Subject: Servo motor for parcel sorters and feed belts

Hello,

We make drive components for parcel sorters and feed belts. We want our own AC servo motor on the common 80 mm square frame, and expect to build 20,000 a year. That volume justifies dies and moulds. Our winding machines place wire with a 1.6 mm needle. The people in final assembly plug and screw, but they don't solder.

The motor must give 750 W at 3,000 rpm: 2.39 N m continuously and 7.17 N m for 3 s, with short unloaded runs at 5,000 rpm. Our drive supplies three phases at 220 V, 4.5 A continuous and 13.5 A peak, and has its own overload trip. It reads a 17-bit absolute encoder over a 5 V serial link. No brake is needed.

The machine has a 70 mm H7 recess, 4 mm deep, and four M6 threads on a 90 mm circle. The screws go in from the motor's side. Our pulleys need a 19 mm h6 shaft that ends 35 mm from the mounting face, with a 6 mm key and an M5 thread in its end. They load it with 343 N sideways at the middle of that length, and with 98 N along it either way.

Behind the mounting face there is 155 mm of room. The motor must stay within the 80 mm square, except for the cable exit, which may reach 60 mm from the shaft's axis on one side. The motor may weigh up to 3 kg.

Power and encoder need separate flying leads that leave toward the machine, since there is no room for bends behind. They end in the keyed four-way and nine-way connectors of our harness. A damaged lead must be replaceable without disturbing bearings or winding.

The motor is bolted to an aluminium plate of about 250 x 250 x 6 mm, in air of up to 40 °C, with dust and hosing down. We need IP65.

Regards

The designer's answer:

## What the pulley and the drive ask for

2.39 N m at 314 rad/s is 750 W. The drive gives 4.5 A, so the motor must make 2.39 / 4.5 = 0.53 N m per ampere after drag.

The side load acts 17.5 mm ahead of the mounting face. With bearing centres 15 and 99.5 mm behind it, the rear bearing takes 343 x 32.5 / 84.5 = 132 N and the front one 475 N. The shaft's bending stress peaks near the front bearing at about 14 MPa (10.4 N m in the 19.5 mm relief), or 42 MPa with a notch factor of 3. C45 bears some 200 MPa in fatigue, so the pulley's bore sets the shaft size, not strength.

The losses leave through the flange and the body. Every fit must therefore work with the frame near 100 °C.

## Choosing the layout

| Choice | Taken | Rejected, and why |
|---|---|---|
| Slots and poles | 12 and 10, one coil a tooth | 12 and 8: winding factor 0.866 against 0.933, so 7% less torque per ampere, with only 3% to spare |
| Body | Extruded tube between two cast shields | One deep casting: 1.5° of draft over 97 mm takes 2.5 mm a side, from a wall 2.5 to 3.5 mm thick at the middle of each side |
| Clamping | Four long screws from the front | Screws into both ends of the tube: eight screws and eight tapped holes |
| Encoder mount | Sprung tether | Rigid mount: shaft runout would load the encoder's own bearings |
| Lead connection | Plugs inside a rear cup | Leads soldered to the winding: solder work in final assembly, and no lead change without opening the motor |

## Torque from a 44 mm rotor

The stator is 74 mm outside and 45 mm in the bore, with a 52 mm stack. The rotor is 44 mm over its band, which leaves a 0.5 mm air gap. With 0.13 N m of drag, the rated pull at the rotor's surface is 2.52 / 0.022 = 115 N over 7,190 mm², or 16 kPa. At peak it is 46 kPa.

Each tooth carries 72 turns of 0.55 mm wire, and each phase has two pairs of coils in parallel. A coil is 10.2 m long: 0.0172 x 10.2 / 0.238 = 0.74 ohm, and so is a phase. Copper loss is 3 x 4.5² x 0.74 = 45 W cold and about 60 W hot. Neighbouring coils stand 2.0 mm apart, which passes the 1.6 mm needle.

The estimate with hot magnets is 2.6 N m at 4.5 A and 7.4 N m at 13.5 A, before drag. The generated voltage is about 40 V per 1,000 rpm cold, so 200 V at 5,000 rpm, close under the 220 V supply.

Cogging repeats 60 times a turn, every 6°. Two rows of magnets offset by half of that, 3°, work against it. Glass tape 0.2 mm thick holds the magnets. At 5,000 rpm each 5.9 g magnet pulls with 32 N. Twenty of them give 102 N of hoop tension over 10.4 mm², or 10 MPa.

## Keeping things tight and true when hot

The stator's rim is 0.1 mm over the housing's bore. Aluminium outgrows steel by 74 x 11e-6 x 80 = 0.065 mm at 100 °C, which leaves 0.035 mm. At the loose end of both tolerances nothing is left, so a 3 mm pin through the wall also keeps the stator from turning; a stop against sliding back must be added. Peak torque shears it at 27 MPa.

The shields' spigots are nominally 0.015 mm under their bores, with IT7 bands on both. The most play is 0.045 mm, small beside the air gap.

The front bearing, a 6204, is fixed by shoulders and circlips. The rear one, a 6202, floats, and a wave washer pushes it forward with about 120 N. That outweighs the 98 N inward thrust by 22 N, which 0.26 mm less squeeze uses up. Bearing widths can take 0.24 mm and heat 0.09 mm, so a stronger washer is needed to keep the rotor seated. The front seat lets go of its outer ring when warm, the rear one is a sliding fit, and an O-ring in each resists creep. Both bearings have non-rubbing shields, since keeping water out is the shaft seal's task and rubbing seals would add heat.

## Encoder in a cup

A bought 17-bit encoder sits on a 1:10 taper and is drawn up by an M4 bolt. Its hub has an M5 thread, so a screw can jack it off again. The tether's slots let its body be turned to the poles. The encoder is rated to 115 °C and is estimated to reach 104 °C, which the heat test must confirm.

## Leads that plug in

A connection ring behind the coils joins them in star and carries a 16 A header, which passes through the rear shield's deck. The power lead's phases plug in there, its earth core is screwed to bare metal, and the encoder lead plugs into the encoder.

Both leads leave forward through one outlet on the side. Crimped sleeves in its pockets take the pull, and a grommet seals round the sheaths.

## Pieces, materials and processes

| Pieces | Material | Process, and what it asks |
|---|---|---|
| Front shield, rear shield, encoder cover | Aluminium A380 | Die-cast, then turned: draft, even walls, 0.5 mm of stock on seats |
| Housing | Aluminium 6063-T6 | Extruded, sawn, bored: one constant section |
| Shaft | Steel C45 | Turned, milled, seal track hardened, ground: reliefs at ground shoulders |
| Stator and rotor laminations | M400-50A | Stamped in progressive dies: half-sheared pegs lock the packs |
| Balance rings | Aluminium 5052-H32 | Stamped, bores reamed |
| Tether | Stainless 301 | Stamped and bent |
| Insulators | PPS-GF40 | Injection-moulded |
| Slot liners, wedges | PET | Die-cut; liners folded hot |
| Connection ring | FR4 | Six-layer board |
| Cable outlet | PA6-GF30 V0 | Injection-moulded, open toward its foot |
| Grommet; gasket | Silicone | Moulded; die-cut |
| Tie screws | 23MnB4 | Headed, thread rolled |

Bearings, seal, O-rings, circlips, wave washer, magnets, wire, tape, encoder, key, pins, small screws, terminals, plugs and leads are bought.

## Building and servicing it

1. Insulate, wind and wedge the stator pack, solder on the ring, and varnish.
2. Press the pin and dowels into the housing, warm it, and shrink it onto the stator.
3. Build the rotor, balance it, join it to the front shield, and guide it into the stator.
4. Slide the rear shield over the header and tighten the tie screws.
5. Fit the encoder and set it to the poles.
6. Pass the harness through the side window, fit the outlet, plug in, and close the cover.

A lead change needs only the cover, outlet and earth screw off. The encoder comes out through the same opening.

## Check against the brief

| Target | Verdict |
|---|---|
| 2.39 N m, 750 W | To be tested; estimate 2.47 N m after drag |
| 7.17 N m for 3 s | To be tested; estimate 7.27 N m, 1% spare |
| 5,000 rpm unloaded | To be tested; little voltage left, and none if the supply sags 10%: the drive must then weaken the field |
| 17-bit encoder, 5 V serial | Met by the bought type; the drive's protocol is still to be asked |
| 343 N and 98 N | Shaft strength met; front bearing about 35,000 h at 3,000 rpm (12.7 kN rating, 0.69 kN load with the present washer); washer to be strengthened and tested |
| Machine and pulley interfaces | Met: pilot 69.985 ± 0.015 mm and 3 mm high; shaft 19 mm h6 over its outer 31 mm, all that stands beyond the 4 mm recess; 6 mm key and M5 thread as asked; corner channels clear the 10 mm M6 heads by 1 mm |
| 155 mm behind the face | Met: 139 mm over the cover's screws |
| 80 mm square, exit to 60 mm | Exit met: it reaches 51 mm. The body is drawn at 80 mm, so its outside needs a minus-only tolerance |
| 3 kg | About 2.5 kg estimated; to be weighed |
| 40 °C air on the plate | To be tested; about 100 W lost, frame near 100 °C |
| IP65 | To be tested |
| 1.6 mm needle; no solder in final assembly | Met |
| Separate leads, forward and replaceable, with four-way and nine-way connectors | Met, though both leads are changed together as one harness; length still to be agreed |
| 20,000 a year | Suits dies and moulds; tooling not costed |

Weak spots: cooling depends on the customer's plate, and with no sensor in the winding only the drive's overload trip guards it. The winding is estimated at 121 °C, close to the 130 °C usual for polyester film; if it proves hotter, liners and wedges need a better film. The seal's track is 19.8 mm so that the bearing passes over it, which lightens the grip of a 20 mm lip and is under its h11 limit of 19.87 mm: the track must grow to about 19.9 mm. The stator pin's hole is closed only by its press fit, and may need sealant. Both need the water test. A frame near 100 °C burns the hand: it needs a warning label, which isn't drawn yet, or a guard on the machine.

design.py (build123d, millimetres) builds the pieces and their assembly, and ends with product, the parts list, where each made piece names the folder of its shop programs. Its other words: bodies: what moves as one, the first standing still; joins: how the copies of a body hold; joints: a tree, each at 0 in the pose drawn; flexible: thin and springy; cables: drawn only; order: each copy with the way it comes from, and how far; show: about six seconds of the product at work; in_place: wound, tied or threaded where it sits; yearly: how many are made in a year; spec: the ratings, loads, sizes and flows of such a product; drives: what moves each axis; tools: tool points with their payload; tolerances: datums, sizes and fits that matter, by piece. Part 1 of 2:

FILE: design.py
"""AC servo motor, 80 mm frame: 750 W, 220 V, 3000 rpm, 12 slots and 10 poles, 17-bit encoder, two flying leads.

Pieces are drawn about the motor's axis, Z, which runs from the flange face to the rear; X points to the cable
outlet and Y down. A station (..._AT) is a distance behind the flange face.
"""
import math

from build123d import *


# Mounting face of the 80 mm servo frame: 70 h7 pilot, four 6.5 holes on a 90 circle
FRAME = 80
FLANGE_T = 8
FLANGE_R = 7
PILOT_D = 70
PILOT_H = 3
PILOT_FIT = 0.015  # the middle of h7
MOUNT_PCD = 90
MOUNT_D = 6.5
POCKET_R = (19.2, 31.3)
POCKET_RIB = 6
POCKET_DEPTH = 3
TIE_PCD = 82
TIE_ANGLE = 31.5
TIE_HOLE = 4.5
TIE_SINK_D = 7.6
TIE_SINK = 4.3
TIE_L = 110  # M4 with an ISO 4762 head, longer than stock screws
TIE_SOCKET = 2.2  # deep
TIE_THREAD_L = 16
TIE_SHANK = 3.55  # the diameter that the thread is rolled from

# Fits and casting
EDGE = 0.4  # broken edges and lead-ins
SLIP = 0.07  # H8/f7: the cover's spigot is this much under its bore
SHIELD_FIT = 0.015  # as H7/js7: the shields' spigots, which centre the rotor, are this much under their bores
STOCK = 0.5  # left on cast faces that are turned
DRAFT = 1.5  # outside faces of castings
CORE_DRAFT = 3  # inside faces of castings
ROOT_R = 0.6  # at the roots of cast ribs and bosses
SPIGOT_L = 5
ORING_CORD = 1.5
ORING_GROOVE = (2, 1.2)  # width and depth, for 20% squeeze
ORING_LAND = 1.2  # from the seat face to the groove

# Housing: an extruded section
HOUSING_L = 97
SIDE_W = 51  # each flat side, between the corner channels
CHANNEL_R = 7
RIB_R = 0.4
GROOVE_W = 2.2
SIDE_GROOVES = ((16.7, 2.5), (21.2, 1.2))  # distance from the middle, and depth
TOP_GROOVES = ((12, 2.5), *SIDE_GROOVES)
BAND_W = 16  # the sunk band along top and bottom
BAND_DEPTH = 0.5
FLUTES = (33.4, 36.6)  # in the walls of the corner channels
FLUTE_R = 0.6
PORT_D = 4.4  # for the tie screws
FRONT_BORE = 73
DOWEL = (2, 8)  # ISO 2338, one in each end face: they clock the shields
DOWEL_PLACE = (-37.4, -13)
DOWEL_SUNK = 4.5
DOWEL_HOLE = 2.2  # in the shields
STATOR_PIN = (3, 4)  # ISO 2338, through the left wall into the stator's notch
PIN_FIT = 0.02  # the reamed holes are this much under the pins
REAR_AT = FLANGE_T + HOUSING_L

# Seal and bearings
SEAL = (20, 34, 5)  # bore, outside, width
SEAL_AT = 1
SEAL_FIT = 0.09  # ISO 6194: the steel case is this much over its bore
SEAL_STEP_D = 25.2
SEAL_MOUTH_D = 21.2
FRONT_BEARING = (20, 47, 14, 28.6)  # 6204 C3: bore, outside, width, over the inner ring
FRONT_BEARING_AT = 8
FRONT_FIT = 0.012  # M6: the bore is this much under the bearing
REAR_BEARING = (15, 35, 11, 21.4)  # 6202 C3
REAR_BEARING_AT = 94
BORE_CLIP = dict(t=1.75, lug=6.4, b=4.4, hole=2.5, gap=7.3, groove=49.5, slot=1.85)  # DIN 472 47 x 1.75
SHAFT_CLIP = dict(t=1.2, lug=4, b=2.6, hole=2, gap=3.6, groove=19, slot=1.3)  # DIN 471 20 x 1.2
WAVE = dict(od=34.6, id=28, t=0.5, high=1.7)  # 3.1 high when free; its 120 N outweigh the rated thrust
BORE_CLIP_AT = FRONT_BEARING_AT + FRONT_BEARING[2]
CLIP_AT = FRONT_BEARING_AT - SHAFT_CLIP["slot"]
WAVE_AT = REAR_BEARING_AT + REAR_BEARING[2]

# Inside of the front shield
FRONT_WEB = 3
FRONT_RIM_D = 67
FRONT_HUB_D = 56.4
FRONT_HUB_END = 25.3
FRONT_HUB_BEVEL = 2  # keeps 3 of air between hub and coils
THROAT_D = 30  # between seal and bearing
SHOULDER_D = 41  # the bearing's outer ring seats outside this
SHOULDER_H = 0.5
CAST_RIB = 2.5
CORING_R = (18.8, 21.7)  # pockets in front of the bearing keep the walls even

# Rear shield, measured from its seat on the housing: a cup that holds the encoder and carries the outlet
REAR_T = 4
REAR_SIDE_W = 52
REAR_L = 27
CUP_D = (66.4, 74.2)  # inside and outside, at the foot
CUP_DRAFT = 2
MOUTH = (69, 6.5)  # the bore for the cover, and its depth
TIE_BOSS = (8, 11)  # width and height
TIE_LEAD = (3.2, 8)  # diameter and depth of the cored hole in each boss
DECK_D = 63  # the turned floor of the cup
DECK_H = 4
REAR_RIM_D = 68.4
REAR_ROOM = 1
REAR_RIBS = (30, 90, 150, 195, 270, 330)
REAR_HUB_D = 43
REAR_HUB_L = 11.5
REAR_HOLE_D = 24
REAR_FIT = 0.02  # the rear bearing slides in its bore
DECK_SCREW_R = 26
DECK_BOSS = (7, 3)  # diameter and height
TETHER_ANGLES = (90, 270)
EARTH_ANGLE = 150
LUG_ANGLE = 45
HEADER_PLAY = 0.6  # each side of the header, where it passes the deck
GASKET_T = 1.5
GASKET_GAP = 1.2  # set by solid stops, for 20% squeeze
PAD_STOP = (6, 4.4)  # length and width of the two stops that the outlet is screwed down on
PAD_THREAD = (2.5, 5.5, 6.5)  # M2.5, blind so that no water follows the screw; depths of thread and of hole
WINDOW = (11, 15)  # along the axis and across; the leads' inner plugs pass it end first
WINDOW_FROM = 16  # from the outlet's front face to its middle
DECK_AT = REAR_AT + DECK_H
PAD_X = FRAME / 2 - GASKET_GAP

# Stator
SLOTS = 12
SHEET = 0.5
STACK = 52
STACK_AT = 35.5
INTERLOCK = (1.5, 0.25)  # diameter and height of the half-sheared pegs by which the die stacks the sheets
INTERLOCK_FIT = 0.02
STATOR_D = 74
SHRINK_FIT = 0.1  # 0.03 is left with the housing at 100 C
STATOR_LIMITS = (-0.02, 0.07)  # on the rim as drawn: the die wears toward the larger size
STATOR_BORE = 45
STATOR_NOTCH = (3.15, 1.3)  # width and depth, behind a tooth
STATOR_LOCKS = 6
TOOTH_W = 5.4
TOOTH_NECK = 23.8  # where the tooth widens into its shoe
TOOTH_ROOT = 33
SLOT_MOUTH = (23.3, 2.4)  # radius and width
SLOT_R = 0.5
PEG_R = 34.4
PEG_HOLE = 2
PEG_L = 2.5
PEG_PLAY = 0.2
PEGS = 3
INSULATOR_T = 3  # the creepage path from coil to stack
INSULATOR_D = (45.2, 71.6)
CROWN_R = 1.2  # the wire is wound over this radius
CHEEK_T = 1.1  # the cheeks keep each coil on its tooth
CHEEK_H = (7.5, 9.6)  # inner and outer; the outer ones carry the connection ring
CHEEK_W = (7.2, 14)
TAB = (4, 2)  # width and height of the tabs that clock the connection ring
LINER_T = 0.25
LINER_LIP = 2.35  # covers the back of the shoe
WEDGE = (6.6, 0.5)  # width and thickness: it shuts the slot, and laps both lips of the liner
WEDGE_R = 24  # to its underside
# Six pairs of coils, two pairs in parallel a phase, in star: 1.5 ohm between lines and 40 V per 1000 rpm when cold.
# With the magnets at 100 C the air gap gives 2.6 N m at 4.5 A and 7.4 N m at 13.5 A; drag takes 0.13 N m.
WIRE_D = 0.55  # 0.6 over the enamel
TURNS = 72  # a tooth; they fill 65% of the coil's room
COIL_END_R = 32.7
COIL_ROWS = 14
COIL_GAP = 2.1  # between neighbours, for a winding needle of 1.6
SHEETS = round(STACK / SHEET)
STACK_END = STACK_AT + STACK
STACK_MID = STACK_AT + STACK / 2
SLOT_PITCH = 360 / SLOTS
LINER_L = STACK + 2 * INSULATOR_T
STATOR_PIN_AT = STACK_END - STATOR_PIN[0]

# Connection ring, and the header that takes the power lead's inner plug
RING_D = (47, 69.4)
RING_T = 2
PAD_R = 25.3
COIL_PAD_HOLE = 0.95
HEADER = (5.6, 15.2, 13)  # depth, width, height
HEADER_R = 28.5
HEADER_ANGLE = 225
HEADER_PITCH = 5.08
HEADER_PIN = 1.2
HEADER_PIN_H = 11  # to its tip, where the plug's crimped contact takes over
HEADER_HOLE = 1.4
HEADER_CATCH = (0.6, 1.5)  # depth and height
PHASE_PLUG_L = (7, 5)  # nose and body
RING_AT = STACK_END + CHEEK_H[1]
HEADER_AT = RING_AT + RING_T

# Rotor
POLES = 10
CORE_D = 37
CORE_BORE = 22.1  # bonded on its seat
CORE_RIB = (1.05, 1.2)  # width and height of the ribs between magnets; they end just under the magnets' edges
CORE_HOLES = (5, 15, 2.5)  # count, radius, diameter; the interlocks lie between them
CORE_KEY = (4, 1.2)  # width and depth of the slot in the shaft
CORE_KEY_MOUTH = 5.6  # leads the tongue in
SKEW = 3  # between the two rows of magnets; the front pack is turned over
MAGNET_T = (3.3, 1.4)  # middle and edge
MAGNET_ARC = 32.4
BAND_T = 0.2  # leaves an air gap of 0.5
BALANCE_T = 3.04
BALANCE_BORES = (23.5, 19.5)  # front and rear: each ring has a short seat and a shoulder of its own
BALANCE_FIT = 0.065  # keeps the aluminium rings tight when the rotor is hot
BALANCE_GAP = 0.5  # between each ring and the magnets
BALANCE_HOLES = (10, 16.6, 3.5)  # count, radius, diameter: they take the balancing putty
MAGNET_D = CORE_D + 2 * MAGNET_T[0]

# Shaft: 19 h6 x 35 with a DIN 6885 keyway
SHAFT_D = 19
SHAFT_OUT = 35
STEP_AT = -4
STEP_L = 1.4  # the lead-in for the seal
KEY = (25, 6, 6)  # length, width, height
KEY_AT = -34.4
KEYWAY_W = 5.97  # P9: the key is tight in it
KEYWAY_DEPTH = 3.5
END_THREAD = (5, 12, 16)  # M5; depths of thread and of hole
JOURNAL_FIT = 0.01  # k5
TRACK_D = 19.8  # the seal's track: the bearing passes over it without touching
COLLAR_D = 26
SEAT_D = 22.06  # for the core
TAIL_D = 12
RELIEF = (1.5, 0.25)  # width and depth, at ground shoulders
TAPER_D = 9  # 1:10 encoder taper
TAPER = 0.1
TAPER_L = 8
TAIL_THREAD = (4, 10, 13)  # M4
SEAT_AT = STACK_AT - BALANCE_GAP - BALANCE_T
SEAT_END = STACK_END + BALANCE_GAP
TAPER_AT = DECK_AT + 1
SHAFT_END = TAPER_AT + TAPER_L

# Encoder and tether
TETHER_T = 0.3
TETHER_H = 4.6
TETHER_R = 1.8  # inside the bends
TETHER_PLATE = (32, 24)
TETHER_LEG = (12, 20, 30)  # width, and distances of the upright and the toe from the axis
TETHER_HOLE = 17
TETHER_SLOT = (7, 3.4)  # lets the encoder be turned to the poles
ENCODER_D = 36
ENCODER_L = 12
ENCODER_HUB_D = 14
ENCODER_SCREW_R = 13
ENCODER_PAD = (6, 1)  # diameter and height: the tether touches only these, and flexes both ways
FORCING_THREAD = (5, 3.5)  # M5 in the hub, and its length: a screw in it jacks the hub off the taper
ENCODER_BOARD_T = 1.6
SOCKET = (6, 11, 3.6)  # length, width, height
SOCKET_X = 15.5  # its mouth
SOCKET_ANGLE = 90
ENCODER_AT = DECK_AT + TETHER_H
ENCODER_BOLT_AT = SHAFT_END + 1 + FORCING_THREAD[1]
ENCODER_BOARD_AT = ENCODER_AT + ENCODER_L
SOCKET_AT = ENCODER_BOARD_AT + ENCODER_BOARD_T + SOCKET[2] / 2

# Encoder cover, measured from its seat on the rear shield
COVER_T = 3
COVER_D = 72.8
COVER_WALL = 2.2
COVER_RIM_D = 63.4  # inside its spigot
COVER_PCD = 76.4
COVER_ANGLE = -27
COVER_EAR = 7
COVER_HOLE = 3.4
COVER_THREAD = (3, 7, 8.5)  # M3; depths of thread and of hole
COVER_AT = REAR_AT + REAR_L

# Cable outlet: X runs back from its front face, Z up from its foot
OUTLET_AT = REAR_AT + 0.3
OUTLET_L = 24
OUTLET_W = 33
OUTLET_H = 11
OUTLET_EAVE = 8
OUTLET_HIP = (13, 12)  # from here the roof falls to the rear, at this angle
OUTLET_TOP_W = 15.5
OUTLET_WALL = 1.6
OUTLET_SCREWS = (10, 13)  # from the front face, and to each side
OUTLET_HOLE = 2.9
OUTLET_RECESS = (6.4, 1.5)  # width of the recess round each screw, and its wall
OUTLET_SEAT = 3
OUTLET_NOTCH = 5  # in its gasket, round the stops
GROMMET_W = 20
GROMMET_FOOT = 4.2
GROMMET_L = 5.5
GROMMET_EARS = 24
GROMMET_WALL = 1
GROMMET_SQUEEZE = 0.2
GROMMET_GRIP = 0.5  # its holes are this much under the leads
GROMMET_PLAY = 0.1  # each side of its ears
SLEEVE = (7.2, 5.4, 4)  # crimped on each sheath: across the flats, bore, length
SLEEVE_PLAY = 0.15  # each side, in its pocket
ANCHOR_WALL = 1.3  # before and behind the sleeves: they take the pull and the push of the leads
LEAD_D = 6
LEAD_PITCH = 8.6
LEAD_H = 5.2
CORE_WIRE_D = 1.8  # 0.75 mm2, 150 C
SIGNAL_D = 2.4  # the encoder's pairs
SLEEVE_FROM = GROMMET_L + ANCHOR_WALL
ANCHOR_END = SLEEVE_FROM + SLEEVE[2] + 2 * SLEEVE_PLAY + ANCHOR_WALL

# Plugs on the leads: rows and pitch
POWER_PLUG = (2, 5.7)
SIGNAL_PLUG = (3, 4.14)  # Mini-Universal MATE-N-LOK
PLUG_L = (12, 12, 10)  # sleeve, body, towers
POWER_PLUG_AT = (136, 130)
SIGNAL_PLUG_AT = (117, 126)

# Screws: head diameter, head height, socket
CAP_HEADS = {2.5: (4.5, 2.5, 2), 3: (5.5, 3, 2.5), 4: (7, 4, 3)}
PAN_HEADS = {2.5: (5, 2.1), 3: (5.6, 2.4)}
WASHERS = {2.5: (6, 0.5), 3: (5.6, 1)}  # captive: plain ISO 7089 on M2.5, spring DIN 7980 on M3
COVER_SCREW_L, OUTLET_SCREW_L, DECK_SCREW_L = 10, 8, 6
PITCH = {2.5: 0.45, 3: 0.5, 4: 0.7, 5: 0.8}
DRILL_POINT = 118
LUG = dict(hole=3.2, d=5.7, t=0.75, barrel=3.3, start=4.2, end=9)

LOW = (Align.CENTER, Align.CENTER, Align.MIN)


def polar(radius, angle):
    return radius * math.cos(math.radians(angle)), radius * math.sin(math.radians(angle))


def level(z):
    return Plane.XY.offset(z)


def half_section(*points):
    """Half of a turned section, from (radius, z) corners."""
    with BuildSketch(Plane.XZ) as half:
        with BuildLine():
            Polyline(*points, close=True)
        make_face()
    return half.sketch


def rims(part, z):
    return part.edges().filter_by_position(Axis.Z, z - 0.001, z + 0.001)


# Frame


def cross_outline(size, side, corner):
    """A square with a round-bottomed channel at each corner, where a key reaches the mounting bolts."""
    with BuildSketch() as cross:
        Rectangle(size, side)
        Rectangle(side, size)
        fillet(cross.vertices().sort_by_distance((0, 0))[:4], CHANNEL_R)
        fillet([v for v in cross.vertices() if max(abs(v.X), abs(v.Y)) > size / 2 - 0.01], corner)
    return cross.sketch


def ribbed_outline():
    """The section of the body: cooling grooves in the sides, flutes in the corner channels."""
    with BuildSketch() as ribbed:
        add(cross_outline(FRAME, SIDE_W, 2 * RIB_R))
        for place, depth in TOP_GROOVES:
            with GridLocations(2 * place, FRAME, 2, 2):
                RectangleRounded(GROOVE_W, 2 * depth, 1.5 * RIB_R, mode=Mode.SUBTRACT)
        for place, depth in SIDE_GROOVES:
            with GridLocations(FRAME, 2 * place, 2, 2):
                RectangleRounded(2 * depth, GROOVE_W, 1.5 * RIB_R, mode=Mode.SUBTRACT)
        mouths = [v for v in ribbed.vertices() if abs(max(abs(v.X), abs(v.Y)) - FRAME / 2) < 0.001 and min(abs(v.X), abs(v.Y)) < SIDE_W / 2 - 1]
        fillet(mouths, RIB_R)
        with GridLocations(0, FRAME, 1, 2):
            Rectangle(BAND_W, 2 * BAND_DEPTH, mode=Mode.SUBTRACT)
        for place in FLUTES:
            with GridLocations(SIDE_W, 2 * place, 2, 2):
                Circle(FLUTE_R, mode=Mode.SUBTRACT)
            with GridLocations(2 * place, SIDE_W, 2, 2):
                Circle(FLUTE_R, mode=Mode.SUBTRACT)
    return ribbed.sketch


def housing_section(bore):
    with BuildSketch() as profile:
        add(ribbed_outline())
        Circle(bore / 2, mode=Mode.SUBTRACT)
        for angle in (TIE_ANGLE, -TIE_ANGLE):
            with PolarLocations(TIE_PCD / 2, 4, angle):
                Circle(PORT_D / 2, mode=Mode.SUBTRACT)
    return profile.sketch


def housing_bore():
    """From the rear: lead-in, the stator's seat down to its shoulder, the front spigot's bore, lead-in."""
    rear, front, shoulder = STATOR_D / 2, FRONT_BORE / 2, STACK_AT - FLANGE_T
    return [(rear + EDGE, HOUSING_L), (rear, HOUSING_L - 2 * EDGE), (rear, shoulder), (front, shoulder), (front, 2 * EDGE), (front + EDGE, 0)]


def make_housing():
    with BuildPart() as housing:
        extrude(housing_section(FRONT_BORE - 2 * STOCK), HOUSING_L)
        revolve(half_section((0, HOUSING_L), *housing_bore(), (0, 0)), Axis.Z, mode=Mode.SUBTRACT)
        with Locations(Plane((*DOWEL_PLACE, 0), z_dir=(0, 0, -1)), Plane((*DOWEL_PLACE, HOUSING_L))):
            Hole((DOWEL[0] - PIN_FIT) / 2, DOWEL_SUNK + 1)
        with Locations(Plane((-FRAME / 2, 0, STATOR_PIN_AT - FLANGE_T), z_dir=(-1, 0, 0))):
            Hole((STATOR_PIN[0] - PIN_FIT) / 2, STATOR_PIN[1])
    return housing.part


def spigot(bore, seat, way, under=SLIP):
    """A turned spigot with its O-ring groove, from the tip to the seat face; way is +1 if it points to the rear."""
    r, (width, depth) = (bore - under) / 2, ORING_GROOVE
    steps = [(r - EDGE, SPIGOT_L), (r, SPIGOT_L - EDGE), (r, ORING_LAND + width), (bore / 2 - depth, ORING_LAND + width), (bore / 2 - depth, ORING_LAND), (r, ORING_LAND), (r, 0)]
    return [(x, seat + way * z) for x, z in steps]


def creep_groove(bearing, station):
    """For the O-ring that keeps a bearing's outer ring from creeping round when the warm seat has let go of it."""
    width, depth = ORING_GROOVE
    return station + (bearing[2] - width) / 2, width, bearing[1] + 2 * depth


def pocket_outline():
    with BuildSketch() as pockets:
        Circle(POCKET_R[1])
        Circle(POCKET_R[0], mode=Mode.SUBTRACT)
        for angle in (45, -45):
            Rectangle(FRAME, POCKET_RIB, rotation=angle, mode=Mode.SUBTRACT)
        fillet(pockets.vertices(), 2)
    return pockets.sketch


def front_shield_casting():
    """Flange, pilot, spigot and bearing hub in one die casting, with stock on what is turned."""
    back, bearing_floor, seal_floor = FLANGE_T + STOCK, FRONT_BEARING_AT + STOCK, SEAL_AT + SEAL[2] - STOCK
    hub_tip = FRONT_HUB_D / 2 - (FRONT_HUB_END - FRONT_HUB_BEVEL - FRONT_WEB) * math.tan(math.radians(DRAFT))
    with BuildPart() as casting:
        with BuildSketch(level(back)):
            RectangleRounded(FRAME, FRAME, FLANGE_R)
        extrude(amount=-(back + STOCK), taper=1)
        chamfer(rims(casting, -STOCK), STOCK + EDGE)
        with BuildSketch(level(-STOCK)):
            Circle(PILOT_D / 2 + STOCK)
        extrude(amount=STOCK - PILOT_H, taper=CORE_DRAFT)
        with BuildSketch(level(back)):
            Circle(FRONT_BORE / 2 + STOCK)
        extrude(amount=SPIGOT_L - STOCK, taper=2)
        with BuildSketch(level(FLANGE_T + SPIGOT_L)):
            Circle(FRONT_RIM_D / 2)
        extrude(amount=FRONT_WEB - FLANGE_T - SPIGOT_L, taper=CORE_DRAFT, mode=Mode.SUBTRACT)
        revolve(half_section((0, FRONT_WEB), (FRONT_HUB_D / 2, FRONT_WEB), (hub_tip, FRONT_HUB_END - FRONT_HUB_BEVEL), (hub_tip - FRONT_HUB_BEVEL, FRONT_HUB_END), (0, FRONT_HUB_END)), Axis.Z)
        fillet(rims(casting, FRONT_WEB), 1)
        with BuildSketch(level(FRONT_WEB)):  # ribs tie the hub to the rim
            with PolarLocations((FRONT_HUB_D + FRONT_RIM_D) / 4, 8, 22.5):
                Rectangle(8, CAST_RIB + 0.5)
        extrude(amount=FLANGE_T, taper=CORE_DRAFT)
        fillet(casting.edges(Select.NEW), ROOT_R)
        with BuildSketch(level(FRONT_HUB_END)):
            Circle(FRONT_BEARING[1] / 2 - 0.25)
        extrude(amount=bearing_floor - FRONT_HUB_END, taper=2.2, mode=Mode.SUBTRACT)
        fillet(rims(casting, bearing_floor).sort_by(SortBy.LENGTH).filter_by(lambda e: e.is_closed)[0], 0.6)
        with BuildSketch(level(bearing_floor)) as coring:
            Circle(CORING_R[1])
            Circle(CORING_R[0], mode=Mode.SUBTRACT)
            with PolarLocations(CORING_R[0], 12):
                Rectangle(10, CAST_RIB, mode=Mode.SUBTRACT)
            fillet(coring.vertices(), 1)
        extrude(amount=FRONT_WEB - bearing_floor, taper=4.5, mode=Mode.SUBTRACT)
        fillet([e for e in rims(casting, FRONT_WEB) if math.hypot(e.center().X, e.center().Y) < CORING_R[1] and not e.is_closed], ROOT_R)
        with BuildSketch(level(-PILOT_H)):
            Circle(SEAL[1] / 2 - 0.25)
        extrude(amount=PILOT_H + seal_floor, taper=CORE_DRAFT, mode=Mode.SUBTRACT)
        with BuildSketch(level(bearing_floor)):
            Circle(THROAT_D / 2 - 0.25)
        extrude(amount=seal_floor - bearing_floor, taper=5, mode=Mode.SUBTRACT)
        extrude(level(-PILOT_H) * pocket_outline(), POCKET_DEPTH, dir=(0, 0, 1), taper=10, mode=Mode.SUBTRACT)
        fillet(rims(casting, POCKET_DEPTH - PILOT_H), 0.8)
        fillet([e for e in rims(casting, -PILOT_H) if not e.is_closed], EDGE)
        with BuildSketch(level(-STOCK)):  # cored leads for the drills
            with PolarLocations(MOUNT_PCD / 2, 4, 45):
                Circle(MOUNT_D / 2 - 0.25)
            with PolarLocations(TIE_PCD / 2, 4, TIE_ANGLE):
                Circle(TIE_HOLE / 2 - 0.25)
        extrude(amount=back + STOCK, taper=CORE_DRAFT, mode=Mode.SUBTRACT)
        with BuildSketch(level(-STOCK)):
            with PolarLocations(TIE_PCD / 2, 4, TIE_ANGLE):
                Circle(TIE_SINK_D / 2 - 0.25)
        extrude(amount=TIE_SINK, taper=5, mode=Mode.SUBTRACT)
    return casting.part


def pilot_profile():
    r = (PILOT_D - PILOT_FIT) / 2
    return [(r - EDGE, -PILOT_H), (r, EDGE - PILOT_H), (r, 0)]


def seal_seat():
    return [(SEAL[1] / 2 + EDGE, -PILOT_H), (SEAL[1] / 2, 2 * EDGE - PILOT_H), (SEAL[1] / 2, SEAL_AT + SEAL[2]), (THROAT_D / 2, SEAL_AT + SEAL[2])]


def front_bearing_seat():
    r, floor = (FRONT_BEARING[1] - FRONT_FIT) / 2, FRONT_BEARING_AT - SHOULDER_H
    return [(r + EDGE, FRONT_HUB_END), (r, FRONT_HUB_END - EDGE), (r, FRONT_BEARING_AT), (SHOULDER_D / 2, FRONT_BEARING_AT), (SHOULDER_D / 2, floor), (THROAT_D / 2, floor)]


FRONT_GROOVES = [(BORE_CLIP_AT, BORE_CLIP["slot"], BORE_CLIP["groove"]), creep_groove(FRONT_BEARING, FRONT_BEARING_AT)]


def make_front_shield():
    """One casting: the pilot's face and its pockets are painted black, the flange is left bright."""
    with BuildPart() as shield:
        add(front_shield_casting())
        revolve(half_section(*pilot_profile(), (FRAME, 0), (FRAME, -PILOT_H)), Axis.Z, mode=Mode.SUBTRACT)
        revolve(half_section(*spigot(FRONT_BORE, FLANGE_T, 1, SHIELD_FIT), (FRAME, FLANGE_T), (FRAME, FLANGE_T + SPIGOT_L)), Axis.Z, mode=Mode.SUBTRACT)
        revolve(half_section((0, -PILOT_H), *seal_seat(), *front_bearing_seat()[::-1], (0, FRONT_HUB_END)), Axis.Z, mode=Mode.SUBTRACT)
        for station, width, d in FRONT_GROOVES:
            with Locations((0, 0, station)):
                Cylinder(d / 2, width, align=LOW, mode=Mode.SUBTRACT)
        with Locations((*DOWEL_PLACE, FLANGE_T)):
            Hole(DOWEL_HOLE / 2, DOWEL_SUNK)
        with BuildSketch():
            with PolarLocations(MOUNT_PCD / 2, 4, 45):
                Circle(MOUNT_D / 2)
            with PolarLocations(TIE_PCD / 2, 4, TIE_ANGLE):
                Circle(TIE_HOLE / 2)
        extrude(amount=FLANGE_T, mode=Mode.SUBTRACT)
        with PolarLocations(TIE_PCD / 2, 4, TIE_ANGLE):
            Cylinder(TIE_SINK_D / 2, TIE_SINK, align=LOW, mode=Mode.SUBTRACT)
    return shield.part


DECK_SCREWS = [polar(DECK_SCREW_R, angle) for angle in (*TETHER_ANGLES, EARTH_ANGLE)]
TIE_SCREWS = [polar(TIE_PCD / 2, TIE_ANGLE + 90 * k) for k in range(4)]
COVER_SCREWS = [polar(COVER_PCD / 2, COVER_ANGLE + 90 * k) for k in range(4)]
PAD_SCREWS = [(side * OUTLET_SCREWS[1], OUTLET_AT + OUTLET_SCREWS[0] - REAR_AT) for side in (-1, 1)]
WAVE_FLOOR = WAVE_AT + WAVE["high"] - REAR_AT
REAR_GROOVE = creep_groove(REAR_BEARING, REAR_BEARING_AT - REAR_AT)


def cup_room():
    with BuildPart() as room:
        with BuildSketch(level(DECK_H + STOCK)):
            Circle(CUP_D[0] / 2)
        extrude(amount=REAR_L - DECK_H, taper=-CUP_DRAFT)
        fillet(rims(room, DECK_H + STOCK), 0.8)
    return room.part


def pad_window():
    with BuildPart() as window:
        with BuildSketch(Plane.YZ.offset(PAD_X)):
            with Locations((0, OUTLET_AT + WINDOW_FROM - REAR_AT)):
                RectangleRounded(WINDOW[1] + 1.2, WINDOW[0] + 1.2, 2)
        extrude(amount=CUP_D[0] / 2 - PAD_X - 2, taper=5)
    return window.part


def rear_shield_casting():
    """Flange, spigot, bearing hub, and the encoder's cup with the outlet's pad in one die casting."""
    deck, height = DECK_H + STOCK, REAR_L + 2 * STOCK
    with BuildPart() as casting:
        extrude(level(-STOCK) * cross_outline(FRAME, REAR_SIDE_W, 1), REAR_T + STOCK)
        draft(casting.faces().sort_by(Axis.Z)[1:-1], level(-STOCK), CORE_DRAFT)
        with BuildSketch(level(-STOCK)):
            Circle(CUP_D[1] / 2)
        extrude(amount=height, taper=DRAFT)
        with BuildSketch(level(-STOCK)):
            with Locations(*COVER_SCREWS):
                Circle(COVER_EAR / 2 + STOCK)
        extrude(amount=height, taper=DRAFT)
        with BuildSketch(level(-STOCK)):
            Rectangle(PAD_X + 2, OUTLET_W + 1.4, align=(Align.MIN, Align.CENTER))
        extrude(amount=height, taper=DRAFT)
        with BuildSketch(level(REAR_T)):
            with PolarLocations((TIE_PCD - TIE_BOSS[0]) / 2, 4, TIE_ANGLE):
                SlotCenterToCenter(TIE_BOSS[0], TIE_BOSS[0])
            Rectangle(PAD_X + 2, TIE_SCREWS[0][1], align=(Align.MIN, Align.MIN))  # one boss runs into the pad
        extrude(amount=TIE_BOSS[1] - REAR_T, taper=2)
        with BuildSketch(level(TIE_BOSS[1])):  # cored leads for the drill
            with Locations(*TIE_SCREWS):
                Circle(TIE_LEAD[0] / 2)
        extrude(amount=-TIE_LEAD[1], taper=CORE_DRAFT, mode=Mode.SUBTRACT)
        split(bisect_by=Plane.YZ.offset(PAD_X), keep=Keep.BOTTOM)
        with BuildSketch(Plane.YZ.offset(PAD_X)):
            with Locations(*[(y + math.copysign((PAD_STOP[0] - PAD_STOP[1]) / 2, y), z) for y, z in PAD_SCREWS]):
                SlotOverall(*PAD_STOP)
        extrude(amount=GASKET_GAP, taper=5)
        add(cup_room(), mode=Mode.SUBTRACT)
        add(pad_window(), mode=Mode.SUBTRACT)
        with BuildSketch(level(-STOCK)):
            Circle(STATOR_D / 2 + STOCK)
        extrude(amount=STOCK - SPIGOT_L, taper=2)
        with BuildSketch(level(-SPIGOT_L)):
            Circle(REAR_RIM_D / 2)
        extrude(amount=SPIGOT_L + REAR_ROOM, taper=CORE_DRAFT, mode=Mode.SUBTRACT)
        with BuildSketch(level(REAR_ROOM)):
            Circle(REAR_HUB_D / 2)
        extrude(amount=-REAR_ROOM - REAR_HUB_L, taper=2)
        fillet(rims(casting, REAR_ROOM), 0.8)
        with BuildSketch(level(REAR_ROOM)):  # ribs tie the hub to the rim
            with Locations(*[Rot(0, 0, angle) * Pos((REAR_HUB_D + REAR_RIM_D) / 4, 0) for angle in REAR_RIBS]):
                Rectangle(15, CAST_RIB)
        extrude(amount=-CAST_RIB, taper=CORE_DRAFT)
        fillet(casting.edges(Select.NEW), ROOT_R)
        with BuildSketch(level(REAR_ROOM)):
            with Locations(*DECK_SCREWS):
                Circle(DECK_BOSS[0] / 2)
        extrude(amount=-DECK_BOSS[1], taper=CORE_DRAFT)
        with BuildSketch(level(-REAR_HUB_L)):
            Circle(REAR_BEARING[1] / 2 - 0.25)
        extrude(amount=REAR_HUB_L + WAVE_FLOOR - STOCK, taper=2.6, mode=Mode.SUBTRACT)
        fillet(rims(casting, WAVE_FLOOR - STOCK), 0.8)
        with BuildSketch(level(deck)) as openings:
            Circle(REAR_HOLE_D / 2)
            with PolarLocations(HEADER_R - HEADER_CATCH[0] / 2, 1, HEADER_ANGLE):
                RectangleRounded(HEADER[0] + HEADER_CATCH[0] + 2 * HEADER_PLAY + 0.6, HEADER[1] + 2 * HEADER_PLAY + 0.6, 1.5)
        extrude(amount=REAR_ROOM - deck, taper=5, mode=Mode.SUBTRACT)
        extrude(openings.sketch, 1, taper=-5, mode=Mode.SUBTRACT)  # on through the radius at the foot of the cup's wall
    return casting.part


def rear_bearing_seat():
    r = (REAR_BEARING[1] + REAR_FIT) / 2
    return [(r + EDGE, -REAR_HUB_L), (r, EDGE - REAR_HUB_L), (r, WAVE_FLOOR)]


def mouth_profile():
    r, floor = MOUTH[0] / 2, REAR_L - MOUTH[1]
    return [(r + EDGE, REAR_L), (r, REAR_L - 2 * EDGE), (r, floor), (CUP_D[0] / 2, floor)]


def blind_thread(thread):
    d, full, deep = thread
    return (d - PITCH[d]) / 2, d / 2, full, deep


def make_rear_shield():
    with BuildPart() as shield:
        add(rear_shield_casting())
        revolve(half_section(*spigot(STATOR_D, 0, -1, SHIELD_FIT), (FRAME, 0), (FRAME, -SPIGOT_L)), Axis.Z, mode=Mode.SUBTRACT)
        revolve(half_section((0, -REAR_HUB_L), *rear_bearing_seat(), (0, WAVE_FLOOR)), Axis.Z, mode=Mode.SUBTRACT)
        station, width, d = REAR_GROOVE
        with Locations((0, 0, station)):
            Cylinder(d / 2, width, align=LOW, mode=Mode.SUBTRACT)
        revolve(half_section((0, REAR_L + 1), (FRAME, REAR_L + 1), (FRAME, REAR_L), *mouth_profile(), (DECK_D / 2, REAR_L - MOUTH[1]), (DECK_D / 2, DECK_H), (0, DECK_H)),
                Axis.Z, mode=Mode.SUBTRACT)
        with BuildSketch(level(REAR_ROOM - DECK_BOSS[1])):
            with Locations(*TIE_SCREWS):
                Circle(4 / 2)  # M4
            with Locations(*DECK_SCREWS):
                Circle(3 / 2)  # M3
        extrude(amount=TIE_BOSS[1] + DECK_BOSS[1], mode=Mode.SUBTRACT)
        with Locations(DOWEL_PLACE):
            Hole(DOWEL_HOLE / 2, REAR_T)
        with Locations(*[(*place, REAR_L) for place in COVER_SCREWS]):
            CounterBoreHole(*blind_thread(COVER_THREAD))
        with Locations(*[Plane((FRAME / 2, *place), z_dir=(1, 0, 0)) for place in PAD_SCREWS]):
            CounterBoreHole(*blind_thread(PAD_THREAD))
    return shield.part


def cover_casting():
    with BuildPart() as casting:
        with BuildSketch(level(-STOCK)) as flange:
            Circle(COVER_D / 2)
            with Locations(*COVER_SCREWS):
                Circle(COVER_EAR / 2)
            fillet([v for v in flange.vertices() if abs(math.hypot(v.X, v.Y) - COVER_D / 2) < 0.01 and abs(v.Y) > 1], 2)
        extrude(amount=COVER_T + STOCK)
        draft(casting.faces().sort_by(Axis.Z)[1:-1], level(-STOCK), CORE_DRAFT)
        fillet(rims(casting, COVER_T), EDGE)
        with BuildSketch(level(-STOCK)):
            Circle(MOUTH[0] / 2 + STOCK)
        extrude(amount=STOCK - SPIGOT_L, taper=2)
        with BuildSketch(level(-SPIGOT_L)):
            Circle(COVER_RIM_D / 2)
        extrude(amount=SPIGOT_L + COVER_T - COVER_WALL, taper=CORE_DRAFT, mode=Mode.SUBTRACT)
        fillet(rims(casting, COVER_T - COVER_WALL), 1)
        with BuildSketch(level(-STOCK)):
            with Locations(*COVER_SCREWS):
                Circle(COVER_HOLE / 2)
        extrude(amount=COVER_T + STOCK, taper=-CORE_DRAFT, mode=Mode.SUBTRACT)
    return casting.part


def make_cover():
    with BuildPart() as cover:
        add(cover_casting())
        revolve(half_section(*spigot(MOUTH[0], 0, -1), (FRAME, 0), (FRAME, -SPIGOT_L)), Axis.Z, mode=Mode.SUBTRACT)
    return cover.part


def tie_head():
    head, high, _ = CAP_HEADS[4]
    return [(TIE_SHANK / 2, -0.2), (TIE_SHANK / 2 + 0.2, 0), (head / 2 - 0.2, 0), (head / 2, 0.2), (head / 2, high - EDGE), (head / 2 - EDGE, high), (0, high)]


def make_tie_screw():
    _, high, socket = CAP_HEADS[4]
    shank, crest, run_out = TIE_SHANK / 2, 4 / 2, TIE_THREAD_L - TIE_L
    with BuildPart() as screw:
        revolve(half_section((0, -TIE_L), (crest - EDGE, -TIE_L), (crest, EDGE - TIE_L), (crest, run_out), (shank, run_out), *tie_head()), Axis.Z)
        with BuildSketch(level(high)):
            RegularPolygon(socket / 2, 6, major_radius=False)
        extrude(amount=-TIE_SOCKET, mode=Mode.SUBTRACT)
    return screw.part


# Cable outlet


def outlet_block(inset):
    """The outlet's outside, or with inset its inside: drafted walls under a roof with sloping shoulders."""
    slope = math.atan2(OUTLET_H - OUTLET_EAVE, (OUTLET_W - OUTLET_TOP_W) / 2)
    top, eave = OUTLET_TOP_W / 2 - inset * math.tan(slope / 2), OUTLET_EAVE - inset / math.cos(slope)
    with BuildPart() as block:
        with BuildSketch():
            with Locations((OUTLET_L / 2, 0)):
                RectangleRounded(OUTLET_L - 2 * inset, OUTLET_W - 2 * inset, 0.8)
        extrude(amount=OUTLET_H, taper=1)
        with BuildSketch(Plane.YZ) as gable:
            Polygon((-OUTLET_W / 2, -OUTLET_H), (OUTLET_W / 2, -OUTLET_H), (OUTLET_W / 2, eave), (top, OUTLET_H - inset), (-top, OUTLET_H - inset), (-OUTLET_W / 2, eave), align=None)
        extrude(amount=OUTLET_L, mode=Mode.INTERSECT)
        ridge, fall = OUTLET_HIP
        extrude(Pos(ridge, 0, 0) * gable.sketch, OUTLET_L, dir=(1, 0, -math.tan(math.radians(fall))), both=True, mode=Mode.INTERSECT)
    return block.part


def grommet_outline(over=0.0):
    """The notch in the outlet's front wall, or with over the rubber that fills it."""
    foot, r = GROMMET_W / 2 + over, LEAD_D / 2 + GROMMET_WALL + over
    with BuildSketch(Plane.YZ) as notch:
        with BuildLine():
            side = Polyline((0, 0), (foot, 0), (foot - 0.2, GROMMET_FOOT + over), Vector(LEAD_PITCH / 2, LEAD_H) + Vector(polar(r, 5)))
            RadiusArc(side @ 1, (LEAD_PITCH / 2, LEAD_H + r), -r)
            Line((LEAD_PITCH / 2, LEAD_H + r), (0, LEAD_H + r))
            mirror(about=Plane.YZ)
        make_face()
    return notch.sketch


def side_slots(width):
    """A slot from each of the outlet's screws out to its side."""
    with BuildSketch() as slots:
        with Locations((OUTLET_SCREWS[0], 0)):
            with GridLocations(0, 2 * OUTLET_SCREWS[1] + width, 1, 2):
                SlotCenterToCenter(width, width, rotation=90)
    return slots.sketch


def lead_slots():
    """Open toward the foot, so that the outlet drops over the leads; too narrow for their sleeves."""
    r = LEAD_D / 2 + GROMMET_PLAY
    with BuildSketch(Plane.YZ) as slots:
        with GridLocations(LEAD_PITCH, 0, 2, 1):
            Trapezoid(2 * r + 0.2, LEAD_H, math.degrees(math.atan2(LEAD_H, 0.1)), align=(Align.CENTER, Align.MIN))
            with Locations((0, LEAD_H)):
                Circle(r)
    return slots.sketch


def outlet_room():
    width, wall = OUTLET_RECESS
    with BuildPart() as room:
        add(outlet_block(OUTLET_WALL))
        extrude(side_slots(width + 2 * wall), OUTLET_H, taper=-0.5, mode=Mode.SUBTRACT)
        with BuildSketch() as anchor:  # its front squeezes the grommet as the front wall does, and each sleeve lies in a pocket of it
            with Locations((ANCHOR_END, 0)):
                Rectangle(ANCHOR_END - GROMMET_L + OUTLET_WALL, OUTLET_W, align=(Align.MAX, Align.CENTER))
            with Locations((SLEEVE_FROM, -LEAD_PITCH / 2), (SLEEVE_FROM, LEAD_PITCH / 2)):
                Rectangle(SLEEVE[2] + 2 * SLEEVE_PLAY, SLEEVE[0] + 2 * SLEEVE_PLAY, align=(Align.MIN, Align.CENTER), mode=Mode.SUBTRACT)
        extrude(anchor.sketch, OUTLET_H, taper=-0.5, mode=Mode.SUBTRACT)
        extrude(grommet_outline(-0.1), GROMMET_L + GROMMET_PLAY, dir=(1, 0, 0))
        extrude(lead_slots(), ANCHOR_END + 1, dir=(1, 0, 0))
    return room.part


def make_outlet():
    with BuildPart() as outlet:
        add(outlet_block(0))
        add(outlet_room(), mode=Mode.SUBTRACT)
        extrude(level(OUTLET_SEAT) * side_slots(OUTLET_RECESS[0]), OUTLET_H, taper=-1, mode=Mode.SUBTRACT)
        with Locations(*[(OUTLET_SCREWS[0], side * OUTLET_SCREWS[1]) for side in (-1, 1)]):
            Cylinder(OUTLET_HOLE / 2, OUTLET_SEAT, align=LOW, mode=Mode.SUBTRACT)
    return outlet.part


EARS_AT = (OUTLET_WALL + GROMMET_PLAY - EDGE, GROMMET_L - OUTLET_WALL - GROMMET_PLAY - EDGE)


def make_grommet():
    with BuildPart() as grommet:
        extrude(grommet_outline(GROMMET_SQUEEZE), GROMMET_L - EDGE, dir=(1, 0, 0))
        with BuildSketch(Plane.YZ.offset(EARS_AT[0])):  # the ears keep it in the outlet
            Rectangle(GROMMET_EARS, GROMMET_FOOT, align=(Align.CENTER, Align.MIN))
        extrude(amount=EARS_AT[1] - EARS_AT[0])
        with BuildSketch(Plane.YZ):
            with Locations((-LEAD_PITCH / 2, LEAD_H), (LEAD_PITCH / 2, LEAD_H)):
                Circle((LEAD_D - GROMMET_GRIP) / 2)
        extrude(amount=GROMMET_L, mode=Mode.SUBTRACT)
    return grommet.part


def make_crimp_sleeve():
    flats, bore, length = SLEEVE
    with BuildPart() as sleeve:
        with BuildSketch(Plane.YZ):
            RegularPolygon(flats / 2, 6, major_radius=False, rotation=30)
            Circle(0.56 * flats, mode=Mode.INTERSECT)
            Circle(bore / 2, mode=Mode.SUBTRACT)
        extrude(amount=length)
    return sleeve.part


def make_outlet_gasket():
    """It seals inside the two screws."""
    with BuildPart() as gasket:
        with BuildSketch():
            RectangleRounded(OUTLET_L, OUTLET_W, 0.8, align=(Align.MIN, Align.CENTER))
            with Locations((WINDOW_FROM, 0)):
                RectangleRounded(*WINDOW, 1.5, mode=Mode.SUBTRACT)
            add(side_slots(OUTLET_NOTCH), mode=Mode.SUBTRACT)
        extrude(amount=GASKET_T)
    return gasket.part


# Stator


def slot_corners():
    """One side of the slot whose middle lies on X: mouth, shoe, neck, root and the slot's bottom."""
    on_tooth = lambda along: Vector(along, -TOOTH_W / 2).rotate(Axis.Z, SLOT_PITCH / 2)
    radius, width = SLOT_MOUTH
    return [Vector(STATOR_BORE / 2 - 1, width / 2), Vector(radius, width / 2), on_tooth(TOOTH_NECK), on_tooth(TOOTH_ROOT), Vector(TOOTH_ROOT / math.cos(math.radians(SLOT_PITCH / 2)), 0)]


def other_side(points):
    return [Vector(p.X, -p.Y) for p in points[-2::-1]]


def slot_outline():
    side = slot_corners()
    with BuildSketch() as slot:
        Polygon(*(side + other_side(side))[::-1], align=None)
        fillet(slot.vertices().sort_by(Axis.X)[2:], SLOT_R)
    return slot.sketch


STATOR_INTERLOCKS = [polar(PEG_R, SLOT_PITCH + k * 360 / STATOR_LOCKS) for k in range(STATOR_LOCKS)]


def stator_rim():
    width, depth = STATOR_NOTCH
    with BuildSketch() as rim:
        Circle((STATOR_D + SHRINK_FIT) / 2)
        with Locations((-STATOR_D / 2, 0)):
            RectangleRounded(2 * depth, width, 0.25, mode=Mode.SUBTRACT)
    return rim.sketch


def make_stator_lamination():
    with BuildPart() as lamination:
        with BuildSketch():
            add(stator_rim())
            Circle(STATOR_BORE / 2, mode=Mode.SUBTRACT)
            slot = slot_outline()
            with PolarLocations(0, SLOTS, SLOT_PITCH / 2):
                add(slot, mode=Mode.SUBTRACT)
            with PolarLocations(PEG_R, PEGS):
                Circle(PEG_HOLE / 2, mode=Mode.SUBTRACT)
        extrude(amount=SHEET)
        with Locations(*STATOR_INTERLOCKS):  # a pit, and above it a peg that is tight in the next sheet's pit
            Cylinder(INTERLOCK[0] / 2, INTERLOCK[1], align=LOW, mode=Mode.SUBTRACT)
            with Locations((0, 0, SHEET)):
                Cylinder((INTERLOCK[0] + INTERLOCK_FIT) / 2, INTERLOCK[1], align=LOW)
    return lamination.part


def liner_corners():
    """The liner's outside, from one lip round the slot to the other."""
    _, shoe, neck, root, bottom = slot_corners()
    side = [neck + (shoe - neck).normalized() * LINER_LIP, neck, root, bottom]
    return side + other_side(side)


def make_slot_liner():
    with BuildPart() as liner:
        with BuildSketch():
            with BuildLine():
                FilletPolyline(*liner_corners(), radius=SLOT_R)
                offset(amount=LINER_T, side=Side.RIGHT)
            make_face()
        extrude(amount=LINER_L / 2, both=True)
    return liner.part


def make_slot_wedge():
    with BuildPart() as wedge:
        with BuildSketch():
            RectangleRounded(LINER_L, WEDGE[0], 1)
        extrude(amount=WEDGE[1])
    return wedge.part


def make_insulator():
    """Covers one end of the stack; the coils are wound over its crowns, between its cheeks."""
    inner, outer = TOOTH_NECK - CHEEK_T / 2, TOOTH_ROOT + 0.05 + CHEEK_T / 2
    with BuildPart() as insulator:
        with BuildSketch():
            Circle(INSULATOR_D[1] / 2)
            Circle(INSULATOR_D[0] / 2, mode=Mode.SUBTRACT)
            slot = slot_outline()
            with PolarLocations(0, SLOTS, SLOT_PITCH / 2):
                add(slot, mode=Mode.SUBTRACT)
        extrude(amount=INSULATOR_T)
        with BuildSketch(Plane.YZ.offset(inner), mode=Mode.PRIVATE) as section:
            SlotOverall(TOOTH_W, 2 * CROWN_R)
            split(bisect_by=Plane.ZX)
        crown = extrude(section.sketch, outer - inner, dir=(1, 0, 0), mode=Mode.PRIVATE)
        with Locations((0, 0, INSULATOR_T)):
            with PolarLocations(0, SLOTS):
                add(crown)
        for radius, width, height in zip((inner, outer), CHEEK_W, CHEEK_H):
            with BuildSketch(level(INSULATOR_T)):
                with PolarLocations(radius, SLOTS):
                    Rectangle(CHEEK_T, width)
            extrude(amount=height - INSULATOR_T, taper=0.6)
        with BuildSketch(level(CHEEK_H[1])):
            with PolarLocations(outer, PEGS):
                Rectangle(CHEEK_T - 0.2, TAB[0])
        extrude(amount=TAB[1], taper=0.6)
        with BuildSketch():
            with PolarLocations(PEG_R, PEGS):
                Circle((PEG_HOLE - PEG_PLAY) / 2)
        extrude(amount=-PEG_L, taper=2)
        with Locations(*STATOR_INTERLOCKS):  # room for the last sheet's pegs
            Cylinder((INTERLOCK[0] + 2 * PEG_PLAY) / 2, 2 * INTERLOCK[1], align=LOW, mode=Mode.SUBTRACT)
    return insulator.part


def coil_width(radius):
    """From the middle of the tooth to the outside of its coil."""
    return radius * math.tan(math.radians(SLOT_PITCH / 2)) - COIL_GAP / 2


def make_coil():
    """One tooth's winding, which lies on the wedges, with the end that rises through the connection ring."""
    inside, half_length, sunk = TOOTH_W / 2 + LINER_T, LINER_L / 2 + CROWN_R, 0.15
    (cos, sin), floor = polar(1, SLOT_PITCH / 2), WEDGE_R + WEDGE[1]
    foot, first = (floor - inside * sin) / cos, (floor + (COIL_GAP / 2 + sunk) * sin) * cos
    row = (COIL_END_R - first) / COIL_ROWS
    crest = lambda k, under: (first + k * row, coil_width(first + k * row) - under)
    with BuildPart() as coil:
        with BuildSketch() as turns:
            with BuildLine():
                Polyline(crest(0, sunk), (foot, inside), (COIL_END_R, inside), crest(COIL_ROWS, sunk))
                for k in range(COIL_ROWS):
                    ThreePointArc(crest(k, sunk), crest(k + 0.5, 0), crest(k + 1, sunk))
            make_face()
        with BuildSketch(Plane.YZ.offset(foot), mode=Mode.PRIVATE) as tooth:
            RectangleRounded(2 * inside, 2 * half_length, CROWN_R)
        sweep(turns.sketch, tooth.sketch.wire(), is_frenet=False)
        with Locations((PAD_R, 0, half_length + 1)):
            Cylinder(WIRE_D / 2, HEADER_AT - STACK_MID - half_length - 0.5, align=LOW)
    return coil.part


# The tails of U and V end over coils of their own phase, and that of W over the lane between the two
HEADER_PINS = {phase: tuple(Vector(HEADER_R, k * HEADER_PITCH).rotate(Axis.Z, HEADER_ANGLE))[:2] for phase, k in (("U", -1), ("W", 0), ("V", 1))}


def ring_outline():
    with BuildSketch() as outline:
        Circle(RING_D[1] / 2)
        Circle(RING_D[0] / 2, mode=Mode.SUBTRACT)
        with PolarLocations(TOOTH_ROOT + 2, PEGS):
            RectangleRounded(4, TAB[0] + 0.8, 0.5, mode=Mode.SUBTRACT)
    return outline.sketch

def make_connection_ring():
    with BuildPart() as ring:
        with BuildSketch():
            add(ring_outline())
            with PolarLocations(PAD_R, SLOTS):
                Circle(COIL_PAD_HOLE / 2, mode=Mode.SUBTRACT)
            with Locations(*HEADER_PINS.values()):
                Circle(HEADER_HOLE / 2, mode=Mode.SUBTRACT)
        extrude(amount=RING_T)
    return ring.part


def plug_nose(under):
    """The header's mouth; two bevelled corners key it."""
    with BuildSketch() as nose:
        Rectangle(HEADER[0] - 1.6 - under, HEADER[1] - 1.6 - under)
        chamfer(nose.vertices().group_by(Axis.X)[-1], 1)
    return nose.sketch


def make_phase_header():
    depth, width, height = HEADER
    with BuildPart() as header:
        Box(*HEADER, align=LOW)
        extrude(level(height) * plug_nose(0), -PHASE_PLUG_L[0] - 0.2, mode=Mode.SUBTRACT)
        with BuildSketch(level(-RING_T - 0.6)):
            with GridLocations(0, HEADER_PITCH, 1, 3):
                Circle(HEADER_PIN / 2)
        extrude(amount=RING_T + 0.6 + HEADER_PIN_H)
        with BuildSketch(Plane.XZ):  # the catch for the plug's latch
            with Locations((-depth / 2, height)):
                Polygon((0, 0), (-HEADER_CATCH[0], -HEADER_CATCH[1]), (0, -HEADER_CATCH[1]), align=None)
        extrude(amount=2, both=True)
    return header.part


def make_phase_plug():
    """The origin is on the face that meets the header."""
    (nose, body), (catch, drop) = PHASE_PLUG_L, HEADER_CATCH
    arm, hook = -catch - 0.1, -drop - 0.05
    with BuildPart() as plug:
        Box(*HEADER[:2], body, align=LOW)
        extrude(plug_nose(0.2), -nose)
        with BuildSketch(Plane.XZ):
            with Locations((-HEADER[0] / 2, 0)):
                Polygon((0, body), (arm - 0.8, body), (arm - 0.8, hook - 1.2), (arm, hook - 1.2), (-0.1, hook), (arm, hook), (arm, body - 1), (0, body - 1), align=None)
        extrude(amount=2, both=True)
        with GridLocations(0, HEADER_PITCH, 1, 3):
            Hole(HEADER_PIN / 2)
            with Locations((0, 0, body)):
                Hole(CORE_WIRE_D / 2, body + HEADER[2] - HEADER_PIN_H)
    return plug.part


# Rotor


def shaft_profile(stock=0.0):
    """The shaft's outside from nose to tail; stock is what is left on the ground rounds."""
    nose, front, seat, rear = SHAFT_D / 2 - 0.003, (FRONT_BEARING[0] + JOURNAL_FIT) / 2, SEAT_D / 2, (REAR_BEARING[0] + JOURNAL_FIT) / 2
    track, collar, tail, cone = TRACK_D / 2, COLLAR_D / 2, TAIL_D / 2, TAPER_D / 2
    step, neck = [(bore + BALANCE_FIT) / 2 for bore in BALANCE_BORES]
    tip, rear_end, s = cone - TAPER * TAPER_L / 2, WAVE_AT + 1, stock
    return [
        (nose - EDGE, -SHAFT_OUT), (nose + s, EDGE + s - SHAFT_OUT), (nose + s, STEP_AT), (track + s, STEP_AT + STEP_L), (track + s, CLIP_AT),
        (front + s, FRONT_BEARING_AT), (front + s, BORE_CLIP_AT),
        (collar - EDGE, BORE_CLIP_AT), (collar, BORE_CLIP_AT + EDGE), (collar, SEAT_AT - EDGE), (collar - EDGE, SEAT_AT),
        (step + s, SEAT_AT), (step + s, STACK_AT), (seat + s, STACK_AT), (seat + s, SEAT_END - EDGE - s), (seat - EDGE, SEAT_END),
        (neck + s, SEAT_END), (neck + s, REAR_BEARING_AT), (rear + s, REAR_BEARING_AT), (rear + s, rear_end - EDGE - s), (rear - EDGE, rear_end),
        (tail, rear_end), (tail, TAPER_AT - 2), (cone + s, TAPER_AT - 2), (cone + s, TAPER_AT), (tip + s, SHAFT_END - EDGE - s), (tip - EDGE, SHAFT_END),
    ]


# The circlip's groove and the reliefs at the ground shoulders: station, width, diameter
SHAFT_GROOVES = [
    (CLIP_AT, SHAFT_CLIP["slot"], SHAFT_CLIP["groove"]),
    (BORE_CLIP_AT - RELIEF[0], RELIEF[0], FRONT_BEARING[0] - 2 * RELIEF[1]),
    (REAR_BEARING_AT, RELIEF[0], REAR_BEARING[0] - 2 * RELIEF[1]),
]


def tapped_hole(thread, mouth, way):
    """A blind tapped hole with a 60 degree centre, from the end face at station mouth."""
    d, full, deep = thread
    core = (d - PITCH[d]) / 2
    point, lead = core / math.tan(math.radians(DRILL_POINT / 2)), EDGE / math.tan(math.radians(30))
    steps = [(0, 0), (d / 2 + EDGE, 0), (d / 2, lead), (d / 2, full), (core, full), (core, deep), (0, deep + point)]
    return half_section(*[(r, mouth + way * z) for r, z in steps])


def make_shaft():
    with BuildPart() as shaft:
        revolve(half_section((0, -SHAFT_OUT), *shaft_profile(), (0, SHAFT_END)), Axis.Z)
        for station, width, d in SHAFT_GROOVES:
            with BuildSketch(level(station)):
                Circle(COLLAR_D / 2)
                Circle(d / 2, mode=Mode.SUBTRACT)
            extrude(amount=width, mode=Mode.SUBTRACT)
        revolve(tapped_hole(END_THREAD, -SHAFT_OUT, 1), Axis.Z, mode=Mode.SUBTRACT)
        revolve(tapped_hole(TAIL_THREAD, SHAFT_END, -1), Axis.Z, mode=Mode.SUBTRACT)
        with BuildSketch(Plane.XZ.offset(SHAFT_D / 2 - KEYWAY_DEPTH)):  # the keyway runs out at the nose
            with Locations((0, KEY_AT)):
                SlotOverall(2 * KEY[0], KEYWAY_W, rotation=90)
        extrude(amount=KEY[2], mode=Mode.SUBTRACT)
        with BuildSketch(Plane.XZ.offset(SEAT_D / 2 - CORE_KEY[1])):  # the slot for the laminations' tongue runs out at the rear
            with Locations((0, (STACK_AT + SEAT_END) / 2)):
                SlotOverall(SEAT_END - STACK_AT + CORE_KEY[0], CORE_KEY[0], rotation=90)
            with Locations((0, SEAT_END)):
                Circle(CORE_KEY_MOUTH / 2)
        extrude(amount=2 * CORE_KEY[1], mode=Mode.SUBTRACT)
    return shaft.part


FIRST_POLE = 90 + SKEW / 2
MAGNET_PLACES = [(STACK_AT + row * STACK / 2, FIRST_POLE - (1 - row) * SKEW + k * 360 / POLES) for row in range(2) for k in range(POLES)]
ROTOR_INTERLOCKS = [polar(CORE_HOLES[1], 270 + k * 360 / CORE_HOLES[0]) for k in range(CORE_HOLES[0])]


def rotor_outline():
    count, radius, d = CORE_HOLES
    with BuildSketch() as outline:
        Circle(CORE_D / 2)
        with PolarLocations(CORE_D / 2, POLES, FIRST_POLE + 180 / POLES):
            RectangleRounded(2 * CORE_RIB[1], CORE_RIB[0], 0.25)
        Circle(CORE_BORE / 2, mode=Mode.SUBTRACT)
        with Locations((0, -SEAT_D / 2)):  # the tongue carries the torque and sets the skew
            RectangleRounded(CORE_KEY[0] - 0.06, 2 * CORE_KEY[1] - 0.4, 0.3)
        with PolarLocations(radius, count, 90):
            Circle(d / 2, mode=Mode.SUBTRACT)
    return outline.sketch


def make_rotor_lamination():
    with BuildPart() as lamination:
        extrude(rotor_outline(), SHEET)
        with Locations(*ROTOR_INTERLOCKS):
            Cylinder(INTERLOCK[0] / 2, INTERLOCK[1], align=LOW, mode=Mode.SUBTRACT)
            with Locations((0, 0, SHEET)):
                Cylinder((INTERLOCK[0] + INTERLOCK_FIT) / 2, INTERLOCK[1], align=LOW)
    return lamination.part


def make_magnet():
    """A bread-loaf arc: thin edges give a nearly sinusoidal field."""
    r, half = CORE_D / 2, MAGNET_ARC / 2
    with BuildPart() as magnet:
        with BuildSketch():
            with BuildLine():
                seat = CenterArc((0, 0), r, -half, MAGNET_ARC)
                crown = ThreePointArc(polar(r + MAGNET_T[1], -half), (r + MAGNET_T[0], 0), polar(r + MAGNET_T[1], half))
                Line(seat @ 0, crown @ 0)
                Line(seat @ 1, crown @ 1)
            make_face()
        extrude(amount=STACK / 2)
    return magnet.part


def make_magnet_band():
    with BuildPart() as band:
        with BuildSketch():
            Circle(MAGNET_D / 2 + BAND_T)
            Circle(MAGNET_D / 2, mode=Mode.SUBTRACT)
        extrude(amount=STACK / 2 + BALANCE_T, both=True)
    return band.part


def balance_ring(bore):
    count, radius, d = BALANCE_HOLES
    with BuildPart() as ring:
        Cylinder(MAGNET_D / 2, BALANCE_T, align=LOW)
        with Locations((0, 0, BALANCE_T)):
            CounterSinkHole(bore / 2, bore / 2 + EDGE, counter_sink_angle=90)
        with PolarLocations(radius, count):
            Hole(d / 2)
    return ring.part


def make_balance_ring():
    return balance_ring(BALANCE_BORES[0])


def make_rear_balance_ring():
    return balance_ring(BALANCE_BORES[1])


# Encoder


def make_tether():
    """Stiff about the axis and soft along it: the feet are screwed to the deck, the plate to the encoder."""
    width, upright, toe = TETHER_LEG
    with BuildPart() as tether:
        with BuildSketch(Plane.YZ):
            with BuildLine():
                top, foot = TETHER_H - TETHER_T / 2, TETHER_T / 2
                FilletPolyline((-toe, foot), (-upright, foot), (-upright, top), (upright, top), (upright, foot), (toe, foot), radius=TETHER_R + TETHER_T / 2)
            trace(line_width=TETHER_T)
        extrude(amount=TETHER_PLATE[0] / 2, both=True)
        with BuildSketch() as plan:
            Rectangle(*TETHER_PLATE)
            Rectangle(width, 2 * toe)
            fillet(plan.vertices(), 2)
            Circle(TETHER_HOLE / 2, mode=Mode.SUBTRACT)
            with GridLocations(2 * ENCODER_SCREW_R, 0, 2, 1):
                Circle(2.7 / 2, mode=Mode.SUBTRACT)  # for M2.5
            with GridLocations(0, 2 * DECK_SCREW_R, 1, 2):
                SlotOverall(*TETHER_SLOT, mode=Mode.SUBTRACT)
        extrude(amount=TETHER_H, mode=Mode.INTERSECT)
    return tether.part


def make_encoder_body():
    r, bore, (pad, face) = ENCODER_D / 2, ENCODER_HUB_D / 2 + 0.05, ENCODER_PAD
    with BuildPart() as body:
        revolve(half_section((bore, face), (r - EDGE, face), (r, face + EDGE), (r, ENCODER_L), (r - 2, ENCODER_L), (r - 2, ENCODER_L - 3), (bore, ENCODER_L - 3)), Axis.Z)
        with GridLocations(2 * ENCODER_SCREW_R, 0, 2, 1):
            Cylinder(pad / 2, face, align=LOW)
            Cylinder(2.5 / 2, 6, align=LOW, mode=Mode.SUBTRACT)  # M2.5
    return body.part
